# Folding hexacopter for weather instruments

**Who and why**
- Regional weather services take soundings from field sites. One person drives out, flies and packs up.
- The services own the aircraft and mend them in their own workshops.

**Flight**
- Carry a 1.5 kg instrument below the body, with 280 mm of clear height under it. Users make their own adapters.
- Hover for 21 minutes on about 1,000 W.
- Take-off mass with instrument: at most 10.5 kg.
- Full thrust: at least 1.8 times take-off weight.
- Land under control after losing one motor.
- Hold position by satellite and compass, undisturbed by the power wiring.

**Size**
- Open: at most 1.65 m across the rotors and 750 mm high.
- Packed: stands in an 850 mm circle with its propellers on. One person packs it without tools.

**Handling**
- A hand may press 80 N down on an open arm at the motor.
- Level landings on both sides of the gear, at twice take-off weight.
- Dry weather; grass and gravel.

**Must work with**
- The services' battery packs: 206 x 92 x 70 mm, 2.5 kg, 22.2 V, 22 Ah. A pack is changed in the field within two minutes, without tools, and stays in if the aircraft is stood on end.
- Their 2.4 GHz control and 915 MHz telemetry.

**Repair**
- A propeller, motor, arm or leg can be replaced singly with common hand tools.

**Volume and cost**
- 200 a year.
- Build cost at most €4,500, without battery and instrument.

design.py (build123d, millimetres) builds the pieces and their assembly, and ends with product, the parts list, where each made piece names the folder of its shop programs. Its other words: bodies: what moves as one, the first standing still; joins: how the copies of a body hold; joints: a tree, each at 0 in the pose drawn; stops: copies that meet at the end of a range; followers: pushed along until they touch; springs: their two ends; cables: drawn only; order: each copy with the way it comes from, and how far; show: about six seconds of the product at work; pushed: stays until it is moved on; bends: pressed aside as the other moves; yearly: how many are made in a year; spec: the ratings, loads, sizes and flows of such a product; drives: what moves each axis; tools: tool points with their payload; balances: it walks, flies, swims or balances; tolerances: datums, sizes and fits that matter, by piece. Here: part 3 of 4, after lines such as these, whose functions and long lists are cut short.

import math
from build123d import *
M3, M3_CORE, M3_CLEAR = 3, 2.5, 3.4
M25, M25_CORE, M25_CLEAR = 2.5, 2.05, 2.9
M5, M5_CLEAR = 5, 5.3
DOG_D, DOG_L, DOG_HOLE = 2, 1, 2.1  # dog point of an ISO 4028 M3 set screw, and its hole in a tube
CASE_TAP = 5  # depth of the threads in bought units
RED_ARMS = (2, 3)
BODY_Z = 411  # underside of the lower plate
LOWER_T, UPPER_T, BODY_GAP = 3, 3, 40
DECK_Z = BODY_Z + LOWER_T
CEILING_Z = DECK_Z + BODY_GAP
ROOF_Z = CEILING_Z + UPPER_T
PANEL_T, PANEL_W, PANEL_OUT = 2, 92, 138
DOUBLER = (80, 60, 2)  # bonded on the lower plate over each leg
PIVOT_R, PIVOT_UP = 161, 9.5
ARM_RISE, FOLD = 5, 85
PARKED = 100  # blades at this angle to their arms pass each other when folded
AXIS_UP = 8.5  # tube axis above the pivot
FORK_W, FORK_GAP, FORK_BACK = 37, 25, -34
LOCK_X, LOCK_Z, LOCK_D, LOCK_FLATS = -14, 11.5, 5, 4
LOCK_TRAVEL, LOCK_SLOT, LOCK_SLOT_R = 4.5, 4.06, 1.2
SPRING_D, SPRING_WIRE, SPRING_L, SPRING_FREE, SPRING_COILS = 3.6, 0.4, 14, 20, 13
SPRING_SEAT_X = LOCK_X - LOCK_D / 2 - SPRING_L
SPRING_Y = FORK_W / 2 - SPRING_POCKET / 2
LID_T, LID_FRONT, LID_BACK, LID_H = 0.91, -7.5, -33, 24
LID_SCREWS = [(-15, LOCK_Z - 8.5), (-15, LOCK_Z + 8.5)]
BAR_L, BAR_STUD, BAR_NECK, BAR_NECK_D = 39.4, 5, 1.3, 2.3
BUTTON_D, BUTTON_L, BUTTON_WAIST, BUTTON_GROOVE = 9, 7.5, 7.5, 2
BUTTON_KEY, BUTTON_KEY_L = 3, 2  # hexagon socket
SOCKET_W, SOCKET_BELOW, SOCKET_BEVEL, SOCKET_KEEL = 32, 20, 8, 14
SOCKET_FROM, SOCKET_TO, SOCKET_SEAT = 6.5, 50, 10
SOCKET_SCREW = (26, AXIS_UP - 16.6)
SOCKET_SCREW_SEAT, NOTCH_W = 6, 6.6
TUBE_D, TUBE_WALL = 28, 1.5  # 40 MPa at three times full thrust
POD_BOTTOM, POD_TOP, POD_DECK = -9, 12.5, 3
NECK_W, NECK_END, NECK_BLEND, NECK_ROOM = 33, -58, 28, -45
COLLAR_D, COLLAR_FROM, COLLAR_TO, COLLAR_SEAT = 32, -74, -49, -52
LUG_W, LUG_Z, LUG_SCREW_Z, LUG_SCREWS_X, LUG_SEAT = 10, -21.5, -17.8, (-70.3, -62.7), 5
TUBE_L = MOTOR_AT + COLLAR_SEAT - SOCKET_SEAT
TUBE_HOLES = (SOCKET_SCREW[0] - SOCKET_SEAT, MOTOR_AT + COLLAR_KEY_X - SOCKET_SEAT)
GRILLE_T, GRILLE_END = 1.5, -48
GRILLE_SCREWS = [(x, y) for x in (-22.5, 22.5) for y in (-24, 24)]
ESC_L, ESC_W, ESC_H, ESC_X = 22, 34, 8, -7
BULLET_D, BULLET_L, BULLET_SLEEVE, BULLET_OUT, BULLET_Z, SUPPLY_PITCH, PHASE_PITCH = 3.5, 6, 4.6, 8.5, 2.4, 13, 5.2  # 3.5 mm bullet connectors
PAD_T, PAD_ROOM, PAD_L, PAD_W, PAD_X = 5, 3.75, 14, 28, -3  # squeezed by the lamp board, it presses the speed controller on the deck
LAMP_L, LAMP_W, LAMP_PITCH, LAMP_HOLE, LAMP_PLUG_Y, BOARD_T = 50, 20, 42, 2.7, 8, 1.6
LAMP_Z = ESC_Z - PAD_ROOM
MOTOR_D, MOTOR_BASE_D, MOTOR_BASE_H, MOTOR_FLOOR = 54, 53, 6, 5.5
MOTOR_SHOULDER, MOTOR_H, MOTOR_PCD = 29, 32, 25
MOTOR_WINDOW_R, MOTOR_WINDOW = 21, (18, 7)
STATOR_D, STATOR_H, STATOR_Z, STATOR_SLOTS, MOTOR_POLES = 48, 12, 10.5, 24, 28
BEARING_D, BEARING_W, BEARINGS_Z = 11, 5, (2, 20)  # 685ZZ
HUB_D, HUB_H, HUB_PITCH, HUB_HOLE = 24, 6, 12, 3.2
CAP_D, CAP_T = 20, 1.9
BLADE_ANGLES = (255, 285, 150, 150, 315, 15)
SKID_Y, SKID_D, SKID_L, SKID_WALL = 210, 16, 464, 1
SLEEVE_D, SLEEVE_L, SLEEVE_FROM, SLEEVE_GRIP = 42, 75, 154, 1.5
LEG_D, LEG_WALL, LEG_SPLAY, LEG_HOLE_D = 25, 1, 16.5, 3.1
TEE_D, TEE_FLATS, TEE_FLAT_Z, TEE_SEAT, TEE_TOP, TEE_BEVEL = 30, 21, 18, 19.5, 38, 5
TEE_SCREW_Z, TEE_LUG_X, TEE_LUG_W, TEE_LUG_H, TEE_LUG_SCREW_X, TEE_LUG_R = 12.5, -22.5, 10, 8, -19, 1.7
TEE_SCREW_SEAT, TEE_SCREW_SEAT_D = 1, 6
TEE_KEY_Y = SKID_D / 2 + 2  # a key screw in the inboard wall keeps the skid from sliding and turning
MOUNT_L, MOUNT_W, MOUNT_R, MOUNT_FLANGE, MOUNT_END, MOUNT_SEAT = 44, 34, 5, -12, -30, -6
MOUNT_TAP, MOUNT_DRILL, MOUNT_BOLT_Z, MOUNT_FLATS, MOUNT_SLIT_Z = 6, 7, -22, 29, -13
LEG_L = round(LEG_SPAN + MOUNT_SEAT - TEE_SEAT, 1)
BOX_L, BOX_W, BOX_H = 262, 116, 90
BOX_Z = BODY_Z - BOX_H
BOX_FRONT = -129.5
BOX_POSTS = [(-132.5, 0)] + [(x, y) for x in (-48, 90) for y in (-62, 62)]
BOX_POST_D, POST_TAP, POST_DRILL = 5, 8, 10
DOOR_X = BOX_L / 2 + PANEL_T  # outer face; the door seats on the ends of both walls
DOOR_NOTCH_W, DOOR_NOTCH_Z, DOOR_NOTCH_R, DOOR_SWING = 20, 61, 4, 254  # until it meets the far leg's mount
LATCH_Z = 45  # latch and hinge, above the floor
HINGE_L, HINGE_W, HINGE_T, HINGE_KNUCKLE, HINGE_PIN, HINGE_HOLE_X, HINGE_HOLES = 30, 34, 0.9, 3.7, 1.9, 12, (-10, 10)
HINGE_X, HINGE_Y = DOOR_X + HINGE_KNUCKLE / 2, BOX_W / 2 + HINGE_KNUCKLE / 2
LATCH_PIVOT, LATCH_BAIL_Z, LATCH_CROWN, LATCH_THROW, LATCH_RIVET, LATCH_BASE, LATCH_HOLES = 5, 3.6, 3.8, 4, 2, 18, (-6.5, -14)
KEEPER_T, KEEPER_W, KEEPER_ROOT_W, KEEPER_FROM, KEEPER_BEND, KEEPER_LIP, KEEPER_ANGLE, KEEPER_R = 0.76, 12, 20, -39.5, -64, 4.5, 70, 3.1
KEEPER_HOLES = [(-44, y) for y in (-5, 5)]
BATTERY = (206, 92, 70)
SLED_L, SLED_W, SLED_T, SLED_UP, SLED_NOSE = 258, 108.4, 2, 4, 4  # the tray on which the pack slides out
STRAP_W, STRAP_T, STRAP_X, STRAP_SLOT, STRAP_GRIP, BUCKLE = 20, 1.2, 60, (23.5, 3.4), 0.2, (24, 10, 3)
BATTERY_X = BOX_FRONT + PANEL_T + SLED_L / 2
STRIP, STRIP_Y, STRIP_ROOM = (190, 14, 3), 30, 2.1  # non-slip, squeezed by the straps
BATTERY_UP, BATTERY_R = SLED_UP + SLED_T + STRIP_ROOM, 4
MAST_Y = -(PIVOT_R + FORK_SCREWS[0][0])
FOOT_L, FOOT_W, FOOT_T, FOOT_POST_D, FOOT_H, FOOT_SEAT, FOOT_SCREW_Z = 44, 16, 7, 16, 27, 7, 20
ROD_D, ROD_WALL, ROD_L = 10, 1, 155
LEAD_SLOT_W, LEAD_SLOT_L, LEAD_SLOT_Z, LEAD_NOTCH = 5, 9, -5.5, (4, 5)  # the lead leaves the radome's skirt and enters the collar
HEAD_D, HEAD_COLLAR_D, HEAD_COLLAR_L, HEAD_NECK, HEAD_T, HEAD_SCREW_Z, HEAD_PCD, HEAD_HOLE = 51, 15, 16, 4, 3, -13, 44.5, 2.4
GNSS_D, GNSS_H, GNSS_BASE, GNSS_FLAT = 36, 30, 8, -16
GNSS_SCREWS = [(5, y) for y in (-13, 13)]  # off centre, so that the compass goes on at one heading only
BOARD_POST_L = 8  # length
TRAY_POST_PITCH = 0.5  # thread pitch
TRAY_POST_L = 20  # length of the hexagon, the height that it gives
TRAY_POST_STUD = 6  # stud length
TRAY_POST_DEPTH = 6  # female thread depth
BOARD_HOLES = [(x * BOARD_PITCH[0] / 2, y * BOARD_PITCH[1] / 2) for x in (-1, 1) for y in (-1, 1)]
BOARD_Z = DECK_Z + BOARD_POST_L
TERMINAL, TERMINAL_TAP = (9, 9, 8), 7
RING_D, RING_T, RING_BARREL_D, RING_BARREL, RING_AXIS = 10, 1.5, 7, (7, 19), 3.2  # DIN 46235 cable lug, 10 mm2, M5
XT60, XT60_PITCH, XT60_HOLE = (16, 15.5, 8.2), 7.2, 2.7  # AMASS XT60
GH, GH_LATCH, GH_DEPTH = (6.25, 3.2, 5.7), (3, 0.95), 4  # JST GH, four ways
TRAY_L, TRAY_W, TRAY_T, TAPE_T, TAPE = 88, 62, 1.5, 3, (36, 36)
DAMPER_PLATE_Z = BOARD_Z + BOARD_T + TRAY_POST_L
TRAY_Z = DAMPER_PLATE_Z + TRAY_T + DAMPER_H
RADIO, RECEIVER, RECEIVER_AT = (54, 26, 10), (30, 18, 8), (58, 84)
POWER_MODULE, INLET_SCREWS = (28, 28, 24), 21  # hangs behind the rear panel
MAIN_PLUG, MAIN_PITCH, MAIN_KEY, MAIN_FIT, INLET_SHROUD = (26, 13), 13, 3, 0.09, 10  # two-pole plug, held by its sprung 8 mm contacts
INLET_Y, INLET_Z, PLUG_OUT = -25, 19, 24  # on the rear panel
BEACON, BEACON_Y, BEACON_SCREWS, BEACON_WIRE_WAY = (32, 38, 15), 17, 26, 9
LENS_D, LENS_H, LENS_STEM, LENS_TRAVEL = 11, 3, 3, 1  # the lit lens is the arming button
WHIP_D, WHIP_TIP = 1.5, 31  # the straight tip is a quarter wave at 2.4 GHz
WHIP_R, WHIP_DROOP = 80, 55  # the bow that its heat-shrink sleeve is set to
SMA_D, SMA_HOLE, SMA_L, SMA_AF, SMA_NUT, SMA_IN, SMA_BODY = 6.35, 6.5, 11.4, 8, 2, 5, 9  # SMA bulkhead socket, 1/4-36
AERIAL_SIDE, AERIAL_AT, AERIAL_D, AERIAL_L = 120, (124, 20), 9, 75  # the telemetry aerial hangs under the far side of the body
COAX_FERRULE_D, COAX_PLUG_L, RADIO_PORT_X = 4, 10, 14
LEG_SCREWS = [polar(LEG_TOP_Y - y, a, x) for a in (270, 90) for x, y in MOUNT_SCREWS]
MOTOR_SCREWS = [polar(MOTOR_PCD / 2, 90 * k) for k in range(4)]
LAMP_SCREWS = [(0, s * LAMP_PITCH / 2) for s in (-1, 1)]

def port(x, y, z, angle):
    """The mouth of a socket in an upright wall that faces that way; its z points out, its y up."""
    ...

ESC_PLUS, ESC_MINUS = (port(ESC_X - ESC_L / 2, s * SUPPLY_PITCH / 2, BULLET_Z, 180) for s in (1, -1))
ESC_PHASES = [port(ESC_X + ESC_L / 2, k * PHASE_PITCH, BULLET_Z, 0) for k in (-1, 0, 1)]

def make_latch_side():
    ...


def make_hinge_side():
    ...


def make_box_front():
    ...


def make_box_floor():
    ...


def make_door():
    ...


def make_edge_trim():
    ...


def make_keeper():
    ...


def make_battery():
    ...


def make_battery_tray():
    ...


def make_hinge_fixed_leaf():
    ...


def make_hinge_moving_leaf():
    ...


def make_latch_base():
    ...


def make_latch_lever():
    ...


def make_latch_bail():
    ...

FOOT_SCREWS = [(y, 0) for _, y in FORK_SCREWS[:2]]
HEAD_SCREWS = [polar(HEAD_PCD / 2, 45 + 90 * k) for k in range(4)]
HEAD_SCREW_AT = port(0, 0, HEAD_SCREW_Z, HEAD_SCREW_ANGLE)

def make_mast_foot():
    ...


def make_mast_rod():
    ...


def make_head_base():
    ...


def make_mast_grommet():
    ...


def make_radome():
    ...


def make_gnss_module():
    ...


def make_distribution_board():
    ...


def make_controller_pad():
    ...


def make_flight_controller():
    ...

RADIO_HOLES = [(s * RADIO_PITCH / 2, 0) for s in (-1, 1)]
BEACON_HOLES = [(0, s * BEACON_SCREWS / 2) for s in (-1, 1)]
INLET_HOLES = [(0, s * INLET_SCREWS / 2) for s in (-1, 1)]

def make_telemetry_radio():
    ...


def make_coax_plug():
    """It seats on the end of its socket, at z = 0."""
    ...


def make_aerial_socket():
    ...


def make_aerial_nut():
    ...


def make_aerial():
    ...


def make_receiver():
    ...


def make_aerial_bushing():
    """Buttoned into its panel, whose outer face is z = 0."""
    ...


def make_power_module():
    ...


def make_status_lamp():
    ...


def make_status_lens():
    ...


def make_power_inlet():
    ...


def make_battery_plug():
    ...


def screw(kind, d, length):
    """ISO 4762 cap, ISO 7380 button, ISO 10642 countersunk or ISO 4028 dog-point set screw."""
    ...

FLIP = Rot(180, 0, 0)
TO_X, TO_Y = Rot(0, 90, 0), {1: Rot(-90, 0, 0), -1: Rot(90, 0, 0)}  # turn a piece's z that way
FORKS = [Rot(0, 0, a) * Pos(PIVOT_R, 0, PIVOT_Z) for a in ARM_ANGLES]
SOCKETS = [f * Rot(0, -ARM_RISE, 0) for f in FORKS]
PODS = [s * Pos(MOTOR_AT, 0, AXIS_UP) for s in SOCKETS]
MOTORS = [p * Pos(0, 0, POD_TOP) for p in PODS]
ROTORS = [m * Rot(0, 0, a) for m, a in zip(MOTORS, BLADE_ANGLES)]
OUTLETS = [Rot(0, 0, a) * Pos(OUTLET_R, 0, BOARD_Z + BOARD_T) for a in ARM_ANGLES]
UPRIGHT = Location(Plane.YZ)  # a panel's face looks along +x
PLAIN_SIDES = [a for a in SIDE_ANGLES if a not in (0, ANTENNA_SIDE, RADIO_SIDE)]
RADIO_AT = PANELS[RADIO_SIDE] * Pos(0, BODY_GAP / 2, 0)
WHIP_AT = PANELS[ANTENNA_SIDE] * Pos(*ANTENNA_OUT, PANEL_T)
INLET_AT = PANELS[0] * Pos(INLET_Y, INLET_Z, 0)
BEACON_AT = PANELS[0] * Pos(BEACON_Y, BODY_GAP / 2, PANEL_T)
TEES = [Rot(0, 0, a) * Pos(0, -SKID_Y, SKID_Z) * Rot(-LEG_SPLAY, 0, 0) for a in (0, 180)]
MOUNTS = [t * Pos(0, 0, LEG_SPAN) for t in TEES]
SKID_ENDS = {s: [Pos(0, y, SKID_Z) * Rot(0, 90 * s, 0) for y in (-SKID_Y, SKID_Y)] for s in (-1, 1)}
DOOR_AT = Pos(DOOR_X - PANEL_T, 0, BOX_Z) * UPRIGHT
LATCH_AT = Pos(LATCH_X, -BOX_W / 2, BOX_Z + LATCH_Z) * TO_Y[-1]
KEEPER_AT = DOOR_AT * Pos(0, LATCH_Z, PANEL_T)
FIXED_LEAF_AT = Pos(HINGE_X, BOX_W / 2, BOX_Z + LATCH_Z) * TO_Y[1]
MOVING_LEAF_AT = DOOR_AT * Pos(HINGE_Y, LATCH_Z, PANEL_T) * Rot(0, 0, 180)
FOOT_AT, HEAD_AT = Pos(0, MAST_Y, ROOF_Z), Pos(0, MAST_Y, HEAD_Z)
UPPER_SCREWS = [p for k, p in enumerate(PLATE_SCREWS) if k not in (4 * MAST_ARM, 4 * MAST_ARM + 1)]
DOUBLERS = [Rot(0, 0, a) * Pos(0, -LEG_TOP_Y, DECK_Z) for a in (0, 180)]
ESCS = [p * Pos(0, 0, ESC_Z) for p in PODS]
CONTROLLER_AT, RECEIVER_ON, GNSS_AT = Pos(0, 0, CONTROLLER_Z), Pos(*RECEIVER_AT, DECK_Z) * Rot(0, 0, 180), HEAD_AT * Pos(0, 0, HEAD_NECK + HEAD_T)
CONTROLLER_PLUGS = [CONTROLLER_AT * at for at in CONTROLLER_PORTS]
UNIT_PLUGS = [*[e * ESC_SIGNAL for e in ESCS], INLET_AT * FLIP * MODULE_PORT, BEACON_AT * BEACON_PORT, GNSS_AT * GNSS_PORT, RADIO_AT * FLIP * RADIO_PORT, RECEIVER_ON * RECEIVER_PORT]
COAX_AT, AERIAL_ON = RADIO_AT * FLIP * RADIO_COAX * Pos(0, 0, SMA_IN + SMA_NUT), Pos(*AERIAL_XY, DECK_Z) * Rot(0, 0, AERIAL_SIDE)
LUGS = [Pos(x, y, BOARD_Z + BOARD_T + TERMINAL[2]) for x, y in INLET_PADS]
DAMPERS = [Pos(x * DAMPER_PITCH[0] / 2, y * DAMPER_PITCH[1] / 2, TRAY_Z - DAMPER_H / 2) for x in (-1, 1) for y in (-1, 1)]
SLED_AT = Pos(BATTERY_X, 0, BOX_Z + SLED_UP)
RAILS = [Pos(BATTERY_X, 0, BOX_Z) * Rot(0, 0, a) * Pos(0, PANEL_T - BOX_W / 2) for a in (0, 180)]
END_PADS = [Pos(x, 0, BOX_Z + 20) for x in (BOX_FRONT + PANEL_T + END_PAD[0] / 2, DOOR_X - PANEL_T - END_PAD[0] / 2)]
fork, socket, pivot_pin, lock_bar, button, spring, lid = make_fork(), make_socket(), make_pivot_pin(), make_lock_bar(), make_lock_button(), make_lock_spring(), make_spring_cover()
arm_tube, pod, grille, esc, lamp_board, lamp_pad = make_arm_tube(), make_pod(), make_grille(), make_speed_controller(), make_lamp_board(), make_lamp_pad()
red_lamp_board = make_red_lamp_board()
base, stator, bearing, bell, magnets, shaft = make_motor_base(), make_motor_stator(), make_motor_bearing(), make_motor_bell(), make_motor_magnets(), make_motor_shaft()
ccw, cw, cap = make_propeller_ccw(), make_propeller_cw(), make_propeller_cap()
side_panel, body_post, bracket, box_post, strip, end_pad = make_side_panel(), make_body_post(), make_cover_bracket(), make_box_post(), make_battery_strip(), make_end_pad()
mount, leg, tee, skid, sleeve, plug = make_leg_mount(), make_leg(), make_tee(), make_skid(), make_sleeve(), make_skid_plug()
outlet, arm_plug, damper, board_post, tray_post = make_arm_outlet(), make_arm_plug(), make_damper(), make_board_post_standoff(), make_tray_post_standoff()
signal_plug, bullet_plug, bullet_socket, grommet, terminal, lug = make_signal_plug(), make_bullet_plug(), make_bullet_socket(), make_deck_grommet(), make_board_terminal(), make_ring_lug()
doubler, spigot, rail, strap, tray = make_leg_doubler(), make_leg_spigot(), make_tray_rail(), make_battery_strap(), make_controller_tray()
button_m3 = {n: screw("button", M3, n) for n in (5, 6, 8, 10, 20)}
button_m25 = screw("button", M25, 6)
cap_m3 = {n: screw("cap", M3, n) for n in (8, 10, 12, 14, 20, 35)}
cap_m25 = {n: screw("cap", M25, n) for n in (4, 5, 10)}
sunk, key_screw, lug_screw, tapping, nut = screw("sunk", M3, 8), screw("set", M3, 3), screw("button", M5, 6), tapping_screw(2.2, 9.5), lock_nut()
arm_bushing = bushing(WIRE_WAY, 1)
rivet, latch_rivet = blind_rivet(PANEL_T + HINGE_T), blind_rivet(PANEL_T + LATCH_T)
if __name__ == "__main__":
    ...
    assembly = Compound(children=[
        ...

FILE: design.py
        *[f * Pos(0, y, 0) * TO_Y[-1] * lid for f in FORKS for y in (-FORK_W / 2, FORK_W / 2 + LID_T)],  # Spring cover
        *[f * Pos(x, s * (FORK_W / 2 + LID_T), z) * TO_Y[s] * cap_m25[5] for f in FORKS for s in (-1, 1) for x, z in LID_SCREWS],  # Spring cover screw
        *[s * Pos(SOCKET_SCREW[0], SOCKET_SCREW_SEAT, SOCKET_SCREW[1]) * TO_Y[1] * cap_m3[14] for s in SOCKETS],  # Socket screw
        *[at * arm_bushing for s, p in zip(SOCKETS, PODS) for at in (s * Pos(SOCKET_SEAT, 0, AXIS_UP) * TO_X, p * Pos(COLLAR_SEAT, 0, 0) * TO_X * FLIP)],  # Arm bushing
        *[s * Pos(SOCKET_SEAT, 0, AXIS_UP) * TO_X * arm_tube for s in SOCKETS],  # Arm tube
        *[s * Pos(SOCKET_SEAT + x, y * SOCKET_W / 2, AXIS_UP) * TO_Y[y] * key_screw for s in SOCKETS for x in TUBE_HOLES for y in (-1, 1)],  # Key screw
        *[p * pod for k, p in enumerate(PODS) if k not in RED_ARMS],  # Pod
        *[PODS[k] * pod for k in RED_ARMS],  # Red pod
        *[p * Pos(x, LUG_W / 2, LUG_SCREW_Z) * TO_Y[1] * cap_m25[10] for p in PODS for x in LUG_SCREWS_X],  # Pod screw
        *[p * Pos(MOTOR_WINDOW_R, 0, POD_TOP - POD_DECK) * grommet for p in PODS],  # Deck grommet
        *[e * esc for e in ESCS],  # Speed controller
        *[e * at * bullet_plug for e in ESCS for at in (ESC_MINUS, *ESC_PHASES)],  # Bullet plug
        *[e * ESC_PLUS * bullet_socket for e in ESCS],  # Bullet socket
        *[e * Pos(PAD_X, 0, -PAD_T) * lamp_pad for e in ESCS],  # Lamp pad
        *[p * Pos(0, 0, LAMP_Z) * FLIP * lamp_board for k, p in enumerate(PODS) if k not in RED_ARMS],  # Lamp board
        *[PODS[k] * Pos(0, 0, LAMP_Z) * FLIP * red_lamp_board for k in RED_ARMS],  # Red lamp board
        *[p * Pos(x, y, LAMP_Z - BOARD_T) * FLIP * button_m25 for p in PODS for x, y in LAMP_SCREWS],  # Lamp screw
        *[p * Pos(0, 0, POD_BOTTOM - GRILLE_T) * grille for p in PODS],  # Grille
        *[p * Pos(x, y, POD_BOTTOM - GRILLE_T) * FLIP * button_m25 for p in PODS for x, y in GRILLE_SCREWS],  # Grille screw
        *[m * base for m in MOTORS],  # Motor base
        *[m * stator for m in MOTORS],  # Motor stator
        *[m * Pos(0, 0, z) * bearing for m in MOTORS for z in BEARINGS_Z],  # Motor bearing
        *[m * Pos(x, y, -POD_DECK) * FLIP * sunk for m in MOTORS for x, y in MOTOR_SCREWS],  # Motor screw
        *[r * bell for r in ROTORS],  # Motor bell
        *[r * magnets for r in ROTORS],  # Motor magnets
        *[r * shaft for r in ROTORS],  # Motor shaft
        *[r * Pos(0, 0, MOTOR_H) * ccw for r in ROTORS[0::2]],  # Propeller CCW
        *[r * Pos(0, 0, MOTOR_H) * cw for r in ROTORS[1::2]],  # Propeller CW
        *[r * Pos(0, 0, MOTOR_H + HUB_H) * cap for r in ROTORS],  # Propeller cap
        *[r * Pos(s * HUB_PITCH / 2, 0, MOTOR_H + HUB_H + CAP_T) * cap_m3[12] for r in ROTORS for s in (-1, 1)],  # Propeller screw
        *[m * mount for m in MOUNTS],  # Leg mount
        *[at * doubler for at in DOUBLERS],  # Leg doubler
        *[Pos(x, y, DECK_Z + DOUBLER[2]) * button_m3[10] for x, y in LEG_SCREWS],  # Mount screw
        *[m * Pos(MOUNT_FLATS / 2, 0, MOUNT_BOLT_Z) * TO_X * cap_m3[35] for m in MOUNTS],  # Leg bolt
        *[m * Pos(-MOUNT_FLATS / 2, 0, MOUNT_BOLT_Z) * Rot(0, -90, 0) * nut for m in MOUNTS],  # Leg nut
        *[m * Pos(0, 0, MOUNT_SEAT - LEG_L) * leg for m in MOUNTS],  # Leg
        *[t * Pos(0, 0, TEE_SEAT) * spigot for t in TEES],  # Leg spigot
        *[t * tee for t in TEES],  # Tee
        *[t * Pos(0, TEE_SCREW_SEAT - TEE_FLATS / 2, TEE_SCREW_Z) * TO_Y[-1] * cap_m3[20] for t in TEES],  # Tee screw
        *[t * Pos(TEE_LUG_SCREW_X, -TEE_LUG_W / 2, TEE_TOP - TEE_LUG_H / 2) * TO_Y[-1] * cap_m3[10] for t in TEES],  # Tee lug screw
        *[t * TO_X * Pos(0, 0, -SKID_L / 2) * skid for t in TEES],  # Skid
        *[t * Pos(0, TEE_KEY_Y, 0) * TO_Y[1] * key_screw for t in TEES],  # Key screw
        *[e * Pos(0, 0, SLEEVE_FROM) * sleeve for e in SKID_ENDS[1]],  # Sleeve
        *[e * Pos(0, 0, SLEEVE_FROM) * sleeve for e in SKID_ENDS[-1]],  # Red sleeve
        *[e * Pos(0, 0, SKID_L / 2) * plug for e in SKID_ENDS[1]],  # Skid plug
        *[e * Pos(0, 0, SKID_L / 2) * plug for e in SKID_ENDS[-1]],  # Red skid plug
        Pos(0, PANEL_T - BOX_W / 2, BOX_Z) * TO_Y[-1] * make_latch_side(),  # Latch side-1
        Pos(0, BOX_W / 2, BOX_Z) * TO_Y[-1] * make_hinge_side(),  # Hinge side-1
        Pos(BOX_FRONT, 0, BOX_Z) * UPRIGHT * make_box_front(),  # Box front-1
        Pos(0, 0, BOX_Z - PANEL_T) * make_box_floor(),  # Box floor-1
        *[Pos(x, y, BOX_Z) * box_post for x, y in BOX_POSTS],  # Box post
        *[Pos(x, y, DECK_Z) * button_m3[8] for x, y in BOX_POSTS],  # Box post screw
        *[Pos(x, y, BOX_Z - PANEL_T) * FLIP * cap_m3[8] for x, y in BOX_POSTS],  # Floor screw
        DOOR_AT * make_door(),  # Door-1
        FIXED_LEAF_AT * make_hinge_fixed_leaf(),  # Hinge fixed leaf-1
        MOVING_LEAF_AT * make_hinge_moving_leaf(),  # Hinge moving leaf-1
        DOOR_AT * Pos(INLET_Y, DOOR_NOTCH_Z, 0) * make_edge_trim(),  # Edge trim-1
        KEEPER_AT * make_keeper(),  # Keeper-1
        *[at * Pos(s * HINGE_HOLE_X, y, HINGE_T) * rivet for at, s in ((FIXED_LEAF_AT, -1), (MOVING_LEAF_AT, 1)) for y in HINGE_HOLES],  # Rivet
        *[KEEPER_AT * Pos(x, y, KEEPER_T) * rivet for x, y in KEEPER_HOLES],  # Rivet
        LATCH_AT * make_latch_base(),  # Latch base-1
        LATCH_AT * make_latch_lever(),  # Latch lever-1
        LATCH_AT * make_latch_bail(),  # Latch bail-1
        *[LATCH_AT * Pos(x, 0, -PANEL_T) * FLIP * latch_rivet for x in LATCH_HOLES],  # Latch rivet
        *[at * rail for at in RAILS],  # Tray rail
        SLED_AT * make_battery_tray(),  # Battery tray-1
        *[SLED_AT * Pos(0, y, SLED_T) * strip for y in (-STRIP_Y, STRIP_Y)],  # Battery strip
        *[SLED_AT * Pos(x, 0) * strap for x in (-STRAP_X, STRAP_X)],  # Battery strap
        *[at * end_pad for at in END_PADS],  # End pad
        Pos(BATTERY_X, 0, BOX_Z + BATTERY_UP) * make_battery(),  # Battery-1
        FOOT_AT * make_mast_foot(),  # Mast foot-1
        *[FOOT_AT * Pos(x, y, FOOT_T) * cap_m3[14] for x, y in FOOT_SCREWS],  # Foot screw
        FOOT_AT * Pos(FOOT_POST_D / 2, 0, FOOT_SCREW_Z) * TO_X * screw("set", M3, 4),  # Mast set screw-1
        FOOT_AT * Pos(0, 0, FOOT_SEAT) * make_mast_rod(),  # Mast rod-1
        HEAD_AT * make_head_base(),  # Head base-1
        HEAD_AT * port(-HEAD_COLLAR_D / 2, 0, LEAD_SLOT_Z, 0) * make_mast_grommet(),  # Mast grommet-1
        HEAD_AT * HEAD_SCREW_AT * Pos(0, 0, HEAD_COLLAR_D / 2) * cap_m25[4],  # Head screw-1
        GNSS_AT * make_gnss_module(),  # Satellite receiver-1
        *[HEAD_AT * Pos(x, y, HEAD_NECK) * FLIP * button_m25 for x, y in GNSS_SCREWS],  # Compass screw
        GNSS_AT * make_radome(),  # Radome-1
        *[HEAD_AT * Pos(x, y, HEAD_NECK) * FLIP * tapping for x, y in HEAD_SCREWS],  # Radome screw
        *[Pos(x, y, DECK_Z) * board_post for x, y in BOARD_HOLES],  # Board post
        *[Pos(x, y, BODY_Z) * FLIP * button_m3[6] for x, y in BOARD_HOLES],  # Board screw
        Pos(0, 0, BOARD_Z) * make_distribution_board(),  # Distribution board-1
        *[at * outlet for at in OUTLETS],  # Arm outlet
        *[at * Pos(XT60[0], 0, 0) * arm_plug for at in OUTLETS],  # Arm plug
        *[Pos(x, y, BOARD_Z + BOARD_T) * tray_post for x, y in BOARD_HOLES],  # Tray post
        *[at * Pos(0, 0, -TERMINAL[2]) * terminal for at in LUGS],  # Board terminal
        *[at * lug for at in LUGS],  # Ring lug
        *[at * Pos(0, 0, RING_T) * lug_screw for at in LUGS],  # Lug screw
        Pos(0, 0, DAMPER_PLATE_Z) * tray,  # Damper plate-1
        *[Pos(x, y, DAMPER_PLATE_Z + TRAY_T) * button_m3[5] for x, y in BOARD_HOLES],  # Tray screw
        *[at * damper for at in DAMPERS],  # Damper
        Pos(0, 0, TRAY_Z) * tray,  # Controller tray-1
        Pos(0, 0, TRAY_Z + TRAY_T) * make_controller_pad(),  # Controller pad-1
        CONTROLLER_AT * make_flight_controller(),  # Flight controller-1
        *[at * signal_plug for at in CONTROLLER_PLUGS + UNIT_PLUGS],  # Signal plug
        INLET_AT * FLIP * make_power_module(),  # Power module-1
        RECEIVER_ON * make_receiver(),  # Receiver-1
        WHIP_AT * make_aerial_bushing(),  # Aerial bushing-1
        RADIO_AT * FLIP * make_telemetry_radio(),  # Telemetry radio-1
        *[RADIO_AT * Pos(x, y, PANEL_T) * button_m3[6] for x, y in RADIO_HOLES],  # Radio screw
        COAX_AT * make_coax_plug(),  # Coax plug-1
        AERIAL_ON * make_aerial_socket(),  # Aerial socket-1
        AERIAL_ON * Pos(0, 0, -LOWER_T - SMA_NUT) * make_aerial_nut(),  # Aerial nut-1
        AERIAL_ON * Pos(0, 0, SMA_IN - SMA_L) * make_aerial(),  # Aerial-1
        INLET_AT * make_power_inlet(),  # Power inlet-1
        *[INLET_AT * Pos(x, y, PANEL_T) * button_m25 for x, y in INLET_HOLES],  # Inlet screw
        INLET_AT * make_battery_plug(),  # Battery plug-1
        BEACON_AT * make_status_lamp(),  # Status lamp-1
        BEACON_AT * Pos(0, 0, BEACON[2]) * make_status_lens(),  # Status lens-1
        *[BEACON_AT * Pos(x, y, -PANEL_T) * FLIP * button_m25 for x, y in BEACON_HOLES],  # Status lamp screw
    ])


# ---------------------------------------------------------------- product

def point(place, x=0, y=0, z=0):
    return [round(v, 3) for v in (place * Pos(x, y, z)).position]


def way(place, x=0, y=0, z=0):
    return [round(v, 5) for v in ((place * Pos(x, y, z)).position - place.position).normalized()]


def copies(name, count, group=0):
    """The names of the group-th set of count copies."""
    return [f"{name}-{group * count + k + 1}" for k in range(count)]


def put(names, source=None, travel=30):
    step = {"put": [names] if isinstance(names, str) else names}
    return step if source is None else {**step, "from": source, "travel": travel}


def made(folder, material, finish, **more):
    return {"folder": folder, "material": material, "finish": finish, **more}


def bought(name, material, finish, grams, **more):
    return {"bought": name, "material": material, "finish": finish, "grams": grams, **more}


def standard(name, finish="blackened steel"):
    return {"bought": name, "finish": finish}


def carbon_tube(d, wall, length, finish=None):
    """Stock roll-wrapped tube, which its supplier cuts and drills to size."""
    return bought(f"roll-wrapped carbon-fibre tube {d} x {wall}, {length:g} long", "carbon fibre", finish or CARBON_BLACK, round(1.55 * math.pi * (d - wall) * wall * length / 1000, 1))


def thread(d, x, y, z0, z1, male=False):
    return {"male": male, "d": d, "pitch": {M25: 0.45, M3: 0.5, M5: 0.8, SMA_D: 0.706}[d], "from": [x, y, z0], "to": [x, y, z1]}


ORIGIN, ABOVE, BELOW = Location(), [0, 0, 1], [0, 0, -1]
CARBON = "phenolic laminate"
ALLOY, SHEET_ALLOY, STAINLESS = "aluminium 6061-T6", "aluminium 5052-H32", "stainless steel 420"
CARBON_BLACK, BLACK, RED, FOAM_BLACK = "#1d1e20 plastic", "black anodised", "#c8182c anodised", "#161616 foam"
MOTOR = "brushless outrunner motor 4812, 24 slots, 28 poles, 360 KV, 25.2 V, 30 A, shaft 4"
LATCH = "toggle latch 34 x 20, wire bail, zinc steel, 200 N"
HINGE = "butt hinge 30 x 34 x 0.9, steel, 2 rivets a leaf"
BEACON_UNIT = "status lamp with lit arming push button, 1 mm travel, spring return, 5 V 0.3 W, with brass thread inserts"
POWER_UNIT = "power module with two-pole panel socket, 8 mm contacts, 150 A, 250 A for 60 s, Hall current sensor, regulator 5.2 V 3 A, 8 AWG leads"
YELLOW = "#e8b818 plastic"
ARMS = range(6)
POD_NAMES, LAMP_NAMES = ([f"Red {name.lower()}-{RED_ARMS.index(k) + 1}" if k in RED_ARMS else f"{name}-{k + 1 - sum(r < k for r in RED_ARMS)}" for k in ARMS] for name in ("Pod", "Lamp board"))
PROPELLER_NAMES = [f"Propeller {('CCW', 'CW')[k % 2]}-{k // 2 + 1}" for k in ARMS]

pieces = {
    "Lower plate": made("lower_plate", CARBON, CARBON_BLACK),
    "Upper plate": made("upper_plate", CARBON, CARBON_BLACK),
    "Side panel": made("side_panel", CARBON, CARBON_BLACK),
    "Radio panel": made("radio_panel", CARBON, CARBON_BLACK),
    "Aerial panel": made("aerial_panel", CARBON, CARBON_BLACK),
    "Rear panel": made("rear_panel", CARBON, CARBON_BLACK),
    "Cover": made("cover", "ASA", "black plastic"),
    "Cover bracket": made("cover_bracket", ALLOY, BLACK),
    "Fork": made("fork", ALLOY, BLACK),
    "Socket": made("socket", ALLOY, BLACK),
    "Pivot pin": made("pivot_pin", STAINLESS, "stainless steel"),
    "Lock bar": made("lock_bar", STAINLESS, "stainless steel", threads=[thread(M3, 0, 0, s * (BAR_L / 2 + BAR_NECK), s * (BAR_L / 2 + BAR_STUD), True) for s in (-1, 1)]),
    "Lock button": made("lock_button", ALLOY, RED, threads=[thread(M3, 0, 0, 0, BUTTON_L - BUTTON_KEY_L)]),
    "Lock spring": made("lock_spring", "stainless steel 304", "stainless steel"),
    "Spring cover": made("spring_cover", SHEET_ALLOY, BLACK),
    "Pod": made("pod", ALLOY, BLACK),
    "Red pod": made("pod", ALLOY, RED),
    "Grille": made("grille", CARBON, CARBON_BLACK),
    "Lamp board": made("lamp_board", "FR4", "green"),
    "Red lamp board": made("red_lamp_board", "FR4", "green"),
    "Lamp pad": made("lamp_pad", "foam", FOAM_BLACK),
    "Propeller cap": made("propeller_cap", SHEET_ALLOY, BLACK),
    "Leg mount": made("leg_mount", ALLOY, BLACK),
    "Leg doubler": made("leg_doubler", CARBON, CARBON_BLACK),
    "Leg spigot": made("leg_spigot", ALLOY, BLACK),
    "Tee": made("tee", ALLOY, BLACK),
    "Sleeve": made("sleeve", "foam", FOAM_BLACK),
    "Red sleeve": made("sleeve", "foam", "#d0182c foam"),
    "Skid plug": made("skid_plug", "rubber EPDM", "black rubber"),
    "Red skid plug": made("skid_plug", "rubber EPDM", "#d0182c rubber"),
    "Latch side": made("latch_side", CARBON, CARBON_BLACK),
    "Hinge side": made("hinge_side", CARBON, CARBON_BLACK),
    "Box front": made("box_front", CARBON, CARBON_BLACK),
    "Box floor": made("box_floor", CARBON, CARBON_BLACK),
    "Box post": made("box_post", ALLOY, BLACK),
    "Door": made("door", CARBON, CARBON_BLACK),
    "Keeper": made("keeper", "stainless spring steel 301", "stainless steel", flexible=True),
    "Battery tray": made("battery_tray", CARBON, CARBON_BLACK),
    "Tray rail": made("tray_rail", "PA12", "black plastic"),
    "Battery strip": made("battery_strip", "foam", FOAM_BLACK),
    "End pad": made("end_pad", "foam", FOAM_BLACK),
    "Mast foot": made("mast_foot", ALLOY, "#d8d9dc anodised"),
    "Head base": made("head_base", ALLOY, BLACK),
    "Radome": made("radome", "PA12", "black plastic"),
    "Distribution board": made("distribution_board", "FR4", "green"),
    "Damper plate": made("controller_tray", CARBON, CARBON_BLACK),
    "Controller tray": made("controller_tray", CARBON, CARBON_BLACK),
    "Controller pad": made("controller_pad", "foam", FOAM_BLACK),
    "Arm tube": carbon_tube(TUBE_D, TUBE_WALL, TUBE_L),
    "Leg": carbon_tube(LEG_D, LEG_WALL, LEG_L, "#3a3a3c plastic"),
    "Skid": carbon_tube(SKID_D, SKID_WALL, SKID_L),
    "Mast rod": carbon_tube(ROD_D, ROD_WALL, ROD_L),
    **{f"Propeller {hand}": bought(f"carbon propeller 18 x 6.1 {hand}, balanced, bore 4, two holes 12 apart", "carbon fibre", "black plastic", 32) for hand in ("CCW", "CW")},
    "Motor base": bought(MOTOR, "aluminium 7075", BLACK, 24, threads=[thread(M3, x, y, 0, MOTOR_FLOOR) for x, y in MOTOR_SCREWS]),
    "Motor stator": bought(MOTOR, "copper on silicon steel", "copper", 88),
    "Motor bearing": bought(MOTOR, "bearing steel", "steel", 2),
    "Motor bell": bought(MOTOR, "aluminium and steel", BLACK, 36, threads=[thread(M3, s * HUB_PITCH / 2, 0, MOTOR_H, MOTOR_H - 5) for s in (-1, 1)]),
    "Motor magnets": bought(MOTOR, "neodymium", "nickel", 18),
    "Motor shaft": bought(MOTOR, "hardened steel", "steel", 5),
    "Speed controller": bought("brushless speed controller 40 A, 6S, current limit 30 A, 5 V lamp output, with heat spreader", "aluminium", "#20407a anodised", 16),
    "Battery": bought("lithium polymer battery pack 6S, 22.2 V, 22 Ah, 25 C, with 150 A fuse, protection board and thermistor", "lithium polymer", "#30343c plastic", 2500),
    "Flight controller": bought("flight controller with gyros, accelerometers and barometer, 5 V 2.5 W", "ABS", "#2c2c30 plastic", 35),
    "Satellite receiver": bought("GNSS receiver with helical antenna and compass, 5 V 0.5 W, with brass thread inserts", "ABS", "#d8d8d0 plastic", 22, threads=[thread(M25, x, y, 0, CASE_TAP) for x, y in GNSS_SCREWS]),
    "Telemetry radio": bought("telemetry radio 915 MHz, 5 V 0.5 W", "aluminium", BLACK, 20,
                              threads=[*[thread(M3, x, y, 0, CASE_TAP) for x, y in RADIO_HOLES], thread(SMA_D, RADIO_PORT_X, 0, RADIO[2], RADIO[2] + SMA_IN + SMA_NUT, True)]),
    "Receiver": bought("radio control receiver 2.4 GHz, 5 V 0.3 W", "ABS", "black plastic", 6),
    "Coax plug": bought("SMA plug on RG178 coaxial cable", "brass", "brass", 2.5, threads=[thread(SMA_D, 0, 0, 0, -SMA_IN)]),
    "Aerial socket": bought("SMA bulkhead socket, right angle, on RG178 coaxial cable", "brass", "brass", 5, threads=[thread(SMA_D, 0, 0, -1, -SMA_L, True)]),
    "Aerial nut": bought("SMA panel nut 1/4-36, 8 across flats", "brass", "brass", 0.4, threads=[thread(SMA_D, 0, 0, 0, SMA_NUT)]),
    "Aerial": bought("quarter-wave whip aerial 915 MHz, SMA plug, 75 long", "ABS and brass", "black plastic", 7, threads=[thread(SMA_D, 0, 0, 0, -SMA_IN)]),
    "Power module": bought(POWER_UNIT, "aluminium", BLACK, 36, threads=[thread(M25, x, y, 0, CASE_TAP) for x, y in INLET_HOLES]),
    "Power inlet": bought(POWER_UNIT, "PA6", YELLOW, 10),
    "Battery plug": bought("two-pole anti-spark plug, 8 mm contacts, 150 A, 250 A for 60 s", "PA6", YELLOW, 18),
    "Board terminal": bought("board screw terminal M5, 9 x 9, 200 A", "brass", "tin", 4.4, threads=[thread(M5, 0, 0, TERMINAL[2], TERMINAL[2] - TERMINAL_TAP)]),
    "Ring lug": bought("crimp ring terminal 10 mm2, M5", "copper", "tin", 3.5),
    "Arm outlet": bought("XT60PW board socket, 30 A, 60 A peak", "PA6", YELLOW, 3.5),
    "Arm plug": bought("XT60 plug, 30 A, 60 A peak", "PA6", YELLOW, 3.5),
    "Bullet plug": bought("3.5 mm bullet plug, 40 A, sleeved", "brass", "black plastic", 0.7),
    "Bullet socket": bought("3.5 mm bullet socket, 40 A, sleeved", "brass", "#d8281c plastic", 0.6),
    "Signal plug": bought("JST GH plug, 4 ways, latching", "PA6", "#ece8dc plastic", 0.1),
    "Status lamp": bought(BEACON_UNIT, "PC", "#d9dcd6 plastic", 12, threads=[thread(M25, x, y, 0, CASE_TAP) for x, y in BEACON_HOLES]),
    "Status lens": bought(BEACON_UNIT, "PC", "#30f040 plastic", 0.3),
    "Latch base": bought(LATCH, "zinc steel", "zinc steel", 2.6),
    "Latch lever": bought(LATCH, "zinc steel", "zinc steel", 3.2),
    "Latch bail": bought(LATCH, "spring steel", "zinc steel", 1.2),
    "Hinge fixed leaf": bought(HINGE, "steel", "blackened steel", 5.1),
    "Hinge moving leaf": bought(HINGE, "steel", "blackened steel", 3.7),
    "Rivet": bought("blind rivet 2.4 x 6, dome, aluminium, grip 2 to 4", "aluminium AlMg3.5", BLACK, 0.18, set=True),
    "Latch rivet": bought("blind rivet 2.4 x 6, dome, aluminium, grip 2 to 4", "aluminium AlMg3.5", "aluminium", 0.18, set=True),
    "Arm bushing": bought("rubber cable bushing for a 14 mm hole, bore 12, 7 long", "rubber", "black rubber", 0.45),
    "Deck grommet": bought("oval rubber grommet for a slot 18 x 7", "rubber", "black rubber", 0.3),
    "Mast grommet": bought("split oval rubber grommet for a slot 9 x 5", "rubber", "black rubber", 0.1),
    "Aerial bushing": bought("rubber cable grommet for a 4 mm hole in 2 mm sheet, bore 1.5", "rubber", "black rubber", 0.13),
    "Edge trim": bought("self-adhesive rubber edge trim for 2 mm sheet, 65 long", "rubber", "black rubber", 0.6),
    "Pivot washer": bought("polyurethane friction washer 10 x 5 x 2.5, 90 Shore A", "polyurethane rubber", "black rubber", 0.2),
    "Battery strap": bought("hook-and-loop cinch strap 20 x 400 with buckle, non-slip coated", "rubber-coated fabric", "black fabric", 9),
    "Key screw": bought("dog-point set screw ISO 4028 M3 x 3", "steel", "blackened steel", 0.1, threads=[thread(M3, 0, 0, 0, DOG_L - 3, True)]),
    "Mast set screw": bought("dog-point set screw ISO 4028 M3 x 4", "stainless steel", "stainless steel", 0.15, threads=[thread(M3, 0, 0, 0, DOG_L - 4, True)]),
    "Body post": bought("round standoff M3 x 40, female-female, 6 across, aluminium", "aluminium", BLACK, 2.7, threads=[thread(M3, 0, 0, 0, POST_TAP), thread(M3, 0, 0, BODY_GAP, BODY_GAP - POST_TAP)]),
    "Board post": bought("hexagon standoff M3 x 8, female-female, 5.5 across flats, brass", "brass", "brass", 1.41, threads=[thread(M3, 0, 0, 0, BOARD_POST_L)]),
    "Tray post": bought("male-female hexagon standoff M3 x 20 + 6, 5.5 across flats, brass", "brass", "brass", 4.45, threads=[thread(M3, 0, 0, -1.5 * TRAY_POST_PITCH, -TRAY_POST_STUD, True), thread(M3, 0, 0, TRAY_POST_L, TRAY_POST_L - TRAY_POST_DEPTH)]),
    "Damper": bought("hollow silicone damper ball 14 x 16 for 7 mm holes, 30 Shore A, 0.45 N/mm", "silicone", "black rubber", 0.9),
    **{name: standard("ISO7380 M3x8", "stainless steel") for name in ("Lower screw", "Upper screw", "Box post screw")},
    **{name: standard("ISO7380 M3x5", "stainless steel") for name in ("Cover screw", "Tray screw")},
    **{name: standard("ISO7380 M3x6") for name in ("Pin screw", "Board screw", "Radio screw")},
    **{name: standard("ISO7380 M2.5x6") for name in ("Lamp screw", "Grille screw", "Status lamp screw", "Inlet screw", "Compass screw")},
    "Bracket screw": standard("ISO7380 M3x20", "stainless steel"),

    "Mount screw": standard("ISO7380 M3x10", "stainless steel"),
    "Lug screw": standard("ISO7380 M5x6", "stainless steel"),
    "Spring cover screw": standard("ISO4762 M2.5x5", "stainless steel"),
    "Pod screw": standard("ISO4762 M2.5x10"),
    "Head screw": standard("ISO4762 M2.5x4"),
    "Floor screw": standard("ISO4762 M3x8"),
    "Tee lug screw": standard("ISO4762 M3x10"),
    "Propeller screw": standard("ISO4762 M3x12"),
    "Socket screw": standard("ISO4762 M3x14"),
    "Foot screw": standard("ISO4762 M3x14", "stainless steel"),
    "Tee screw": standard("ISO4762 M3x20"),
    "Leg bolt": standard("ISO4762 M3x35"),
    "Leg nut": standard("ISO10511 M3"),
    "Motor screw": standard("ISO10642 M3x8"),
    "Radome screw": standard("TAPPING 2.2x9.5"),
    "Pin washer": standard("ISO7089 M3", "stainless steel"),
}

bodies = {
    "frame": ["Lower plate-1"],
    "door": ["Door-1", "Hinge moving leaf-1", "Keeper-1", "Edge trim-1", "End pad-2", *copies("Rivet", 6)[2:]],
    "latch lever": ["Latch lever-1"],
    "latch bail": ["Latch bail-1"],
    "pack": ["Battery tray-1", "Battery-1", *copies("Battery strip", 2), *copies("Battery strap", 2)],
    "plug": ["Battery plug-1"],
    "button": ["Status lens-1"],
}
CONTROLLER_PLUG_NAMES, UNIT_PLUG_NAMES = (copies("Signal plug", len(CONTROLLER_PLUGS), k) for k in (0, 1))
UNIT_NAMES = [*copies("Speed controller", 6), "Power module-1", "Status lamp-1", "Satellite receiver-1", "Telemetry radio-1", "Receiver-1"]
# Every screw and lock button that goes into metal is set with medium thread locker, which the joins leave out
joins = [
    ["Receiver-1", "Lower plate-1", "glue"],  # peelable foam tape
    ["Controller pad-1", "Controller tray-1", "glue"], ["Flight controller-1", "Controller pad-1", "glue"],  # the pad is adhesive on both sides
    *[[ball, plate, "press"] for ball in copies("Damper", 4) for plate in ("Damper plate-1", "Controller tray-1")],
    *[[plug, "Flight controller-1", "press"] for plug in CONTROLLER_PLUG_NAMES],  # plugs are pushed in by hand, and held by their contacts and latches
    *[[plug, unit, "press"] for plug, unit in zip(UNIT_PLUG_NAMES, UNIT_NAMES)],
    *[[terminal, "Distribution board-1", "solder"] for terminal in copies("Board terminal", 2)],
    ["Mast rod-1", "Mast foot-1", "glue"], ["Mast rod-1", "Head base-1", "glue"], ["Mast grommet-1", "Head base-1", "press"],
    ["Aerial bushing-1", "Aerial panel-1", "press"],  # squeezed in its hole, it grips the whip
    ["End pad-1", "Box front-1", "glue"], ["End pad-2", "Door-1", "glue"], ["Edge trim-1", "Door-1", "glue"],
    *[[f"{name}-{n}", base, "glue"] for name, base in (("Battery strip", "Battery tray-1"), ("Tray rail", "Box floor-1"), ("Leg doubler", "Lower plate-1")) for n in (1, 2)],
    *[[strap, held, "tie"] for strap in copies("Battery strap", 2) for held in ("Battery-1", "Battery tray-1")],
    *[[f"{name}-{n}", f"Skid-{n}", "press"] for name in ("Sleeve", "Red sleeve", "Skid plug", "Red skid plug") for n in (1, 2)],
    *[[f"{a}-{n}", f"{b}-{n}", "clamp"] for a, b in (("Tee", "Skid"), ("Tee", "Leg"), ("Leg mount", "Leg")) for n in (1, 2)],
    *[[f"Leg spigot-{n}", f"Leg-{n}", "glue"] for n in (1, 2)],
]
UNLATCHED = {"latch": 130, "bail": 155}
joints = [
    {"name": "latch", "type": "hinge", "on": "frame", "moves": "latch lever", "at": point(LATCH_AT, z=LATCH_PIVOT), "axis": way(LATCH_AT, y=1), "range": [0, UNLATCHED["latch"]], "holds_by": ["Latch bail-1", "Keeper-1"]},
    {"name": "bail", "type": "hinge", "on": "latch lever", "moves": "latch bail", "at": point(LATCH_AT, -LATCH_THROW, 0, LATCH_BAIL_Z), "axis": way(LATCH_AT, y=-1), "range": [-10, UNLATCHED["bail"]]},
    {"name": "door", "type": "hinge", "on": "frame", "moves": "door", "at": [HINGE_X, HINGE_Y, BOX_Z + LATCH_Z], "axis": ABOVE, "range": [0, DOOR_SWING], "after": UNLATCHED, "holds_by": ["Latch bail-1", "Keeper-1"]},
    {"name": "plug", "type": "slide", "on": "frame", "moves": "plug", "at": point(INLET_AT), "axis": way(INLET_AT, z=1), "range": [0, INLET_SHROUD], "comes_out": True, "holds_by": ["Battery plug-1", "Power inlet-1"]},
    {"name": "pack", "type": "slide", "on": "frame", "moves": "pack", "at": point(SLED_AT), "axis": [1, 0, 0], "range": [0, SLED_L], "comes_out": True, "after": {**UNLATCHED, "door": 180, "plug": INLET_SHROUD}},
    {"name": "arming", "type": "slide", "on": "frame", "moves": "button", "at": point(BEACON_AT, z=BEACON[2]), "axis": way(BEACON_AT, z=-1), "range": [0, LENS_TRAVEL]},
]
stops = [{"joint": "door", "at": DOOR_SWING, "between": ["Door-1", "Leg mount-2"]}, {"joint": "door", "at": 0, "between": ["Door-1", "Latch side-1"]},
         {"joint": "latch", "at": 0, "between": ["Latch lever-1", "Latch base-1"]},
         {"joint": "pack", "at": 0, "between": ["Battery tray-1", "Box front-1"]}, {"joint": "plug", "at": 0, "between": ["Battery plug-1", "Power inlet-1"]},
         *[{"joint": "arming", "at": at, "between": ["Status lens-1", "Status lamp-1"]} for at in (0, LENS_TRAVEL)]]
springs, drives, cables, arm_steps = [], [], [], []

# Supply: the 6S pack gives 22.2 V (25.2 V charged), 45 A in hover, 90 A in a climb and 135 A at full thrust; the controllers' limit of 30 A each caps it at 180 A.
#   It passes the pack's 150 A fuse, 8 AWG leads, the 150 A plug (250 A for 60 s; the hard isolation), the power module, two ring lugs and the distribution board.
#   Each arm takes 23 A at full thrust through a 40 A fuse on the board, an XT60 plug, two 14 AWG wires in braided sleeves and bullet connectors, which pass the arm's bushings.
# 5.2 V, 3 A: from the power module to the flight controller, and on to satellite receiver, radios and status lamp, each by its own lead with a plug at both ends.
# Motors: each has a 40 A controller in its pod, three 16 AWG phase leads with bullet plugs, and a signal lead from the flight controller; there are no brakes or encoders.
# 5 V, 40 mA: from each controller, by its own lead, to the socket on its lamp board.
# Stop: the arming button, on the flight controller's safety input, and the radio's motor cut each shut off all six controllers.
RED_WIRE, BLACK_WIRE, WHITE_WIRE = "#d8281c rubber", "black rubber", "white rubber"
MAIN_WIRE, ARM_WIRE, PHASE_WIRE = 6.5, 4.2, 2.8
WIRE_Y, WIRE_Z, WIRE_SAG = 3.2, 5.9, -1.5  # over the pivot pin and through the bushings
SLACK_X, SLACK_UP, SLACK_DOWN = -62, 23, -5.5  # loops that pay out 10 mm when the arm folds


def via(body, place, at, heading):
    return [body, point(place, *at), way(place, *heading)]


def leaving(plug, body="frame", back=GH[2] - GH_DEPTH):
    return via(body, plug, (0, 0, back), ABOVE)


def entering(plug, body="frame", back=GH[2] - GH_DEPTH):
    return via(body, plug, (0, 0, back), BELOW)


def cable(d, finish, *through):
    return {"d": d, "finish": finish, "through": [step if len(step) == 3 else via("frame", ORIGIN, *step) for step in through]}


def plug_in(name, plug, travel=8):
    return put(name, way(plug, z=1), travel)


for k in ARMS:
    n, f, s, p, e, m, r = k + 1, FORKS[k], SOCKETS[k], PODS[k], ESCS[k], MOTORS[k], ROTORS[k]
    arm, rotor, lock, fold = f"arm {n}", f"rotor {n}", f"lock {n}", f"fold {n}"
    one = lambda name: f"{name}-{n}"
    some = lambda name, count: copies(name, count, k)
    motor_fixed = [one("Motor base"), one("Motor stator"), *some("Motor bearing", 2)]
    motor_turning = [one("Motor bell"), one("Motor magnets"), one("Motor shaft")]
    bullets = [one("Bullet socket"), *some("Bullet plug", 4)]
    bodies[arm] = [one("Socket"), one("Socket screw"), one("Arm tube"), POD_NAMES[k], one("Deck grommet"), one("Speed controller"), *bullets, UNIT_PLUG_NAMES[k], one("Lamp pad"), LAMP_NAMES[k], one("Grille"),
                   *motor_fixed, *some("Pivot washer", 2), *some("Arm bushing", 2), *some("Key screw", 4), *some("Pod screw", 2), *some("Lamp screw", 2), *some("Grille screw", 4), *some("Motor screw", 4)]
    bodies[rotor] = [*motor_turning, PROPELLER_NAMES[k], one("Propeller cap"), *some("Propeller screw", 2)]
    bodies[lock] = [one("Lock bar"), *some("Lock button", 2)]
    for end, liner in zip((one("Socket"), POD_NAMES[k]), some("Arm bushing", 2)):
        joins += [[end, one("Arm tube"), "clamp"], [liner, end, "press"]]
    joins += [*[[washer, one("Socket"), "press"] for washer in some("Pivot washer", 2)], [one("Deck grommet"), POD_NAMES[k], "press"],
              [one("Lamp pad"), one("Speed controller"), "glue"],  # the pad's adhesive back; the controller lies loose on heat paste, and lifts off to bare the motor's screws
              *[[bullet, one("Speed controller"), "press"] for bullet in bullets],
              [one("Arm outlet"), "Distribution board-1", "solder"], [one("Arm plug"), one("Arm outlet"), "press"]]
    joints += [
        {"name": lock, "type": "slide", "on": "frame", "moves": lock, "at": point(f, LOCK_X, 0, LOCK_Z), "axis": way(f, x=-1), "range": [0, LOCK_TRAVEL]},
        {"name": fold, "type": "hinge", "on": "frame", "moves": arm, "at": point(f), "axis": way(f, y=1), "range": [0, FOLD], "after": {lock: LOCK_TRAVEL, rotor: (PARKED - BLADE_ANGLES[k]) % 180},
         "holds_by": [one("Lock bar"), one("Socket")]},
        {"name": rotor, "type": "hinge", "on": arm, "moves": rotor, "at": point(m), "axis": way(m, z=1)},
    ]
    stops += [{"joint": fold, "at": at, "between": [one("Socket"), one("Fork")]} for at in (0, FOLD)]
    stops += [{"joint": lock, "at": at, "between": [one("Lock bar"), one(name)]} for at, name in ((0, "Socket"), (LOCK_TRAVEL, "Fork"))]
    springs += [{"copy": name, "from": ["frame", point(f, SPRING_SEAT_X, side * SPRING_Y, LOCK_Z)], "to": [lock, point(f, SPRING_SEAT_X + SPRING_L, side * SPRING_Y, LOCK_Z)]}
                for name, side in zip(some("Lock spring", 2), (-1, 1))]
    drives.append({"joint": rotor, "by": [one("Motor stator"), one("Motor bell")], "rated": 0.48, "peak": 0.75, "speed": 33000, "brake": False})

    outward, inward = (1, 0, 0), (-1, 0, 0)
    through_arm = lambda y: [via("frame", f, (FORK_BACK + 8, y, WIRE_Z), outward), via("frame", f, (-4, y, WIRE_Z), outward), via(arm, s, (SOCKET_SEAT + 2, y, AXIS_UP + WIRE_SAG), outward),
                             via(arm, p, (NECK_ROOM - 1, y, -WIRE_SAG), outward)]
    for side, finish, bullet in ((1, RED_WIRE, ESC_PLUS), (-1, BLACK_WIRE, ESC_MINUS)):
        cables.append(cable(ARM_WIRE, finish, via("frame", OUTLETS[k], (1.6 * XT60[0], side * XT60_PITCH / 2, XT60[2] / 2), outward),
                            via("frame", f, (SLACK_X, side * WIRE_Y, SLACK_UP), outward), *through_arm(side * WIRE_Y), entering(e * bullet, arm, BULLET_OUT)))
    cables.append(cable(2, WHITE_WIRE, leaving(CONTROLLER_PLUGS[k]), via("frame", f, (76 - PIVOT_R, 0, 28), (1, 0, -4)), via("frame", f, (SLACK_X + 5, 0, SLACK_DOWN), outward), *through_arm(0),
                        entering(UNIT_PLUGS[k], arm)))
    for y, bullet in zip((-PHASE_PITCH, 0, PHASE_PITCH), ESC_PHASES):
        cables.append(cable(PHASE_WIRE, BLACK_WIRE, leaving(e * bullet, arm, BULLET_OUT), via(arm, m, (MOTOR_WINDOW_R + 0.5, y, 0.4), ABOVE), via(arm, m, (MOTOR_WINDOW_R + 0.5, y, STATOR_Z - 2), ABOVE)))
    cables.append(cable(1.2, RED_WIRE, via(arm, e, (ESC_X - ESC_L / 2, -13, 3), inward), via(arm, p, (-23, -12, 0), BELOW), via(arm, p, (-18, -LAMP_PLUG_Y - 1, LAMP_Z - BOARD_T - 1.4), outward),
                        via(arm, p, (-LAMP_W / 2, -LAMP_PLUG_Y, LAMP_Z - BOARD_T - 1.2), outward)))

    left, right, out, back, up, down = way(f, y=1), way(f, y=-1), way(s, x=1), way(s, x=-1), way(s, z=1), way(s, z=-1)
    arm_steps += [
        {"group": f"pod {n}", "steps": [
            put(POD_NAMES[k]), put(some("Arm bushing", 2)[1], back, 35), put(one("Deck grommet"), down), put(motor_fixed + motor_turning, up, 45), put(some("Motor screw", 4), down)]},
        # the arm's leads are drawn through bullets first, and plugged on just below the pod
        {"group": f"controller {n}", "steps": [put(one("Speed controller")), put(one("Lamp pad"), down), put([*bullets[:2], UNIT_PLUG_NAMES[k]], back), put(bullets[2:], out)]},
        {"group": arm, "steps": [
            put(one("Socket")), put(some("Arm bushing", 2)[0], out, 55), put(one("Arm tube"), out, 45), put(f"@pod {n}", out),
            put(some("Key screw", 4)[0::2], right), put([*some("Key screw", 4)[1::2], one("Socket screw"), *some("Pod screw", 2)], left),
            put(f"@controller {n}", down), put(LAMP_NAMES[k], down), put(some("Lamp screw", 2), down), put(one("Grille"), down), put(some("Grille screw", 4), down),
            put(some("Pivot washer", 2)[0], right), put(some("Pivot washer", 2)[1], left), put(one("Fork"), way(f, x=-1)),
            put(one("Pivot pin"), left, 45), put(one("Pin washer"), right), put(one("Pin screw"), right), put(one("Lock bar"), left, 55),
            *[step for j, side in enumerate((right, left)) for step in (
                put(some("Lock spring", 2)[j], side), put(some("Spring cover", 2)[j], side), put(some("Spring cover screw", 4)[2 * j:2 * j + 2], side), put(some("Lock button", 2)[j], side))]]},
    ]

inlet_z, lead_z = DECK_Z + INLET_Z, BOX_Z + 67
for side, finish, lug in zip((-1, 1), (RED_WIRE, BLACK_WIRE), LUGS):
    y, close = INLET_Y + side * MAIN_PITCH / 2, INLET_Y + side * (MAIN_WIRE / 2 + 1)
    turn = [Pos(PANEL_OUT + PLUG_OUT, y, (inlet_z + lead_z) / 2) * Rot(0, -a, 0) for a in range(0, 181, 45)]
    cables += [
        cable(MAIN_WIRE, finish, via("pack", ORIGIN, (BATTERY_X + BATTERY[0] / 2, close, lead_z), (1, 0, 0)), via("pack", ORIGIN, (DOOR_X, close, lead_z), (1, 0, 0)),
              *[via("plug", at, (0, 0, (lead_z - inlet_z) / 2), (1, 0, 0)) for at in turn]),
        cable(MAIN_WIRE, finish, via("frame", INLET_AT, (side * MAIN_PITCH / 2, 0, -POWER_MODULE[2]), BELOW), via("frame", lug, (RING_BARREL[1], 0, RING_AXIS), (-1, 0, 0))),
    ]
loop_r = 7.5  # the mast's lead leaves the radome's skirt, loops under the head and turns down the rod
loop_x, loop_z = GNSS_FLAT - 5.5, HEAD_NECK + HEAD_T + 3 - loop_r
ways = [
    [],
    [((118, BEACON_Y, DECK_Z + BODY_GAP / 2), (-1, 0, 0))],
    [*[via("frame", HEAD_AT * Pos(loop_x, 0, loop_z) * Rot(0, -a, 0), (0, 0, loop_r), (-1, 0, 0)) for a in range(0, 181, 45)],
     *[via("frame", HEAD_AT * Pos(-loop_r, 0, loop_z - 2 * loop_r) * Rot(0, a, 0), (0, 0, loop_r), (1, 0, 0)) for a in range(0, 91, 45)],
     ((0, MAST_Y, ROOF_Z - 1), BELOW), ((0, MAST_Y + 14, CEILING_Z - 12), (0, 1, 0)), ((-14, -95, CEILING_Z - 9), (-0.2, 1, 0.1))],
    [((30, -66, CEILING_Z), (-0.3, 1, 0.6))],
    [((36, 58, CEILING_Z + 2), (-0.6, -1, 0.8))],
]
for d, finish, unit, between, end in zip((3, 2.5, 2.5, 2.5, 2), (BLACK_WIRE,) * 4 + (WHITE_WIRE,), UNIT_PLUGS[6:], ways, CONTROLLER_PLUGS[6:]):
    cables.append(cable(d, finish, leaving(unit), *between, entering(end)))
across = Rot(0, 0, AERIAL_SIDE) * Pos(0, 0, DECK_Z + 3.2)
whip_bow = [WHIP_AT * Pos(0, -WHIP_R, 0) * Rot(a, 0, 0) * Pos(0, WHIP_R, 0) for a in (0, WHIP_DROOP / 2, WHIP_DROOP)]
cables += [
    cable(1.8, BLACK_WIRE, leaving(COAX_AT, back=COAX_PLUG_L), *[via("frame", across, (x, 0, 0), (1, 0, 0)) for x in (-58, 58)],  # under the distribution board, to the telemetry aerial
          via("frame", AERIAL_ON, (-COAX_PLUG_L, 0, SMA_BODY / 2), (1, 0, 0))),
    cable(WHIP_D, BLACK_WIRE, via("frame", RECEIVER_ON, (RECEIVER[0] / 2, 0, 5), (1, 0, 0)), via("frame", RECEIVER_ON, (RECEIVER[0], -18, 7), (0, -1, 0.1)),  # whip aerial
          leaving(WHIP_AT, back=-2 * PANEL_T), *[leaving(at, back=0) for at in whip_bow], leaving(whip_bow[-1], back=WHIP_TIP)),
]

FRONT, REAR, FAR = [-1, 0, 0], [1, 0, 0], [0, 1, 0]
controller_plugs = [plug_in(name, at) for name, at in zip(CONTROLLER_PLUG_NAMES, CONTROLLER_PLUGS)]
module_plug, lamp_plug, mast_plug, radio_plug, receiver_plug = (plug_in(name, at, 12) for name, at in zip(UNIT_PLUG_NAMES[6:], UNIT_PLUGS[6:]))
order = [
    put("Lower plate-1"), put(copies("Leg doubler", 2), ABOVE),
    put(copies("Leg mount", 2), BELOW), put(copies("Mount screw", 8), ABOVE),
    put(copies("Box post", 5), BELOW), put(copies("Box post screw", 5), ABOVE),
    put(copies("Board post", 4) + copies("Body post", 6), ABOVE), put(copies("Board screw", 4) + copies("Lower screw", 30)[24:], BELOW),
    put("Aerial socket-1", ABOVE), put("Aerial nut-1", BELOW),
    {"group": "board", "steps": [put("Distribution board-1"), put(copies("Arm outlet", 6) + copies("Board terminal", 2), ABOVE)]},
    put("@board", ABOVE), put(copies("Tray post", 4), ABOVE), put("Receiver-1", ABOVE), receiver_plug,
    *arm_steps,
    *[step for k in ARMS for step in (put(f"@arm {k + 1}", ABOVE, 60), put(copies("Lower screw", 4, k), BELOW), put(f"Arm plug-{k + 1}", way(FORKS[k], x=1), 12))],
    {"group": "radio panel", "steps": [put("Radio panel-1"), put("Telemetry radio-1", way(RADIO_AT, z=-1)), put(copies("Radio screw", 2), way(RADIO_AT, z=1)), radio_plug, plug_in("Coax plug-1", COAX_AT, 12)]},
    {"group": "rear panel", "steps": [put("Rear panel-1"), put(["Power module-1", "Power inlet-1"], FRONT), put(copies("Inlet screw", 2), REAR), module_plug,
                                      put(["Status lamp-1", "Status lens-1"], REAR), put(copies("Status lamp screw", 2), FRONT), lamp_plug]},
    {"group": "aerial panel", "steps": [put("Aerial panel-1"), put("Aerial bushing-1", way(WHIP_AT, z=1))]},  # the whip is drawn through before the upper plate goes on
    put(copies("Side panel", len(PLAIN_SIDES)), ABOVE, 50), put("@aerial panel", ABOVE, 50), put("@radio panel", ABOVE, 50), put("@rear panel", ABOVE, 50), put(copies("Ring lug", 2), ABOVE), put(copies("Lug screw", 2), ABOVE),
    put("Damper plate-1", ABOVE), put(copies("Tray screw", 4), ABOVE), put(copies("Damper", 4), ABOVE), put("Controller tray-1", ABOVE),
    put("Upper plate-1", ABOVE), put(copies("Upper screw", len(UPPER_SCREWS)), ABOVE), put(copies("Cover bracket", 6), ABOVE), put(copies("Bracket screw", 6), ABOVE),
    put("Mast foot-1", ABOVE), put(copies("Foot screw", 2), ABOVE),
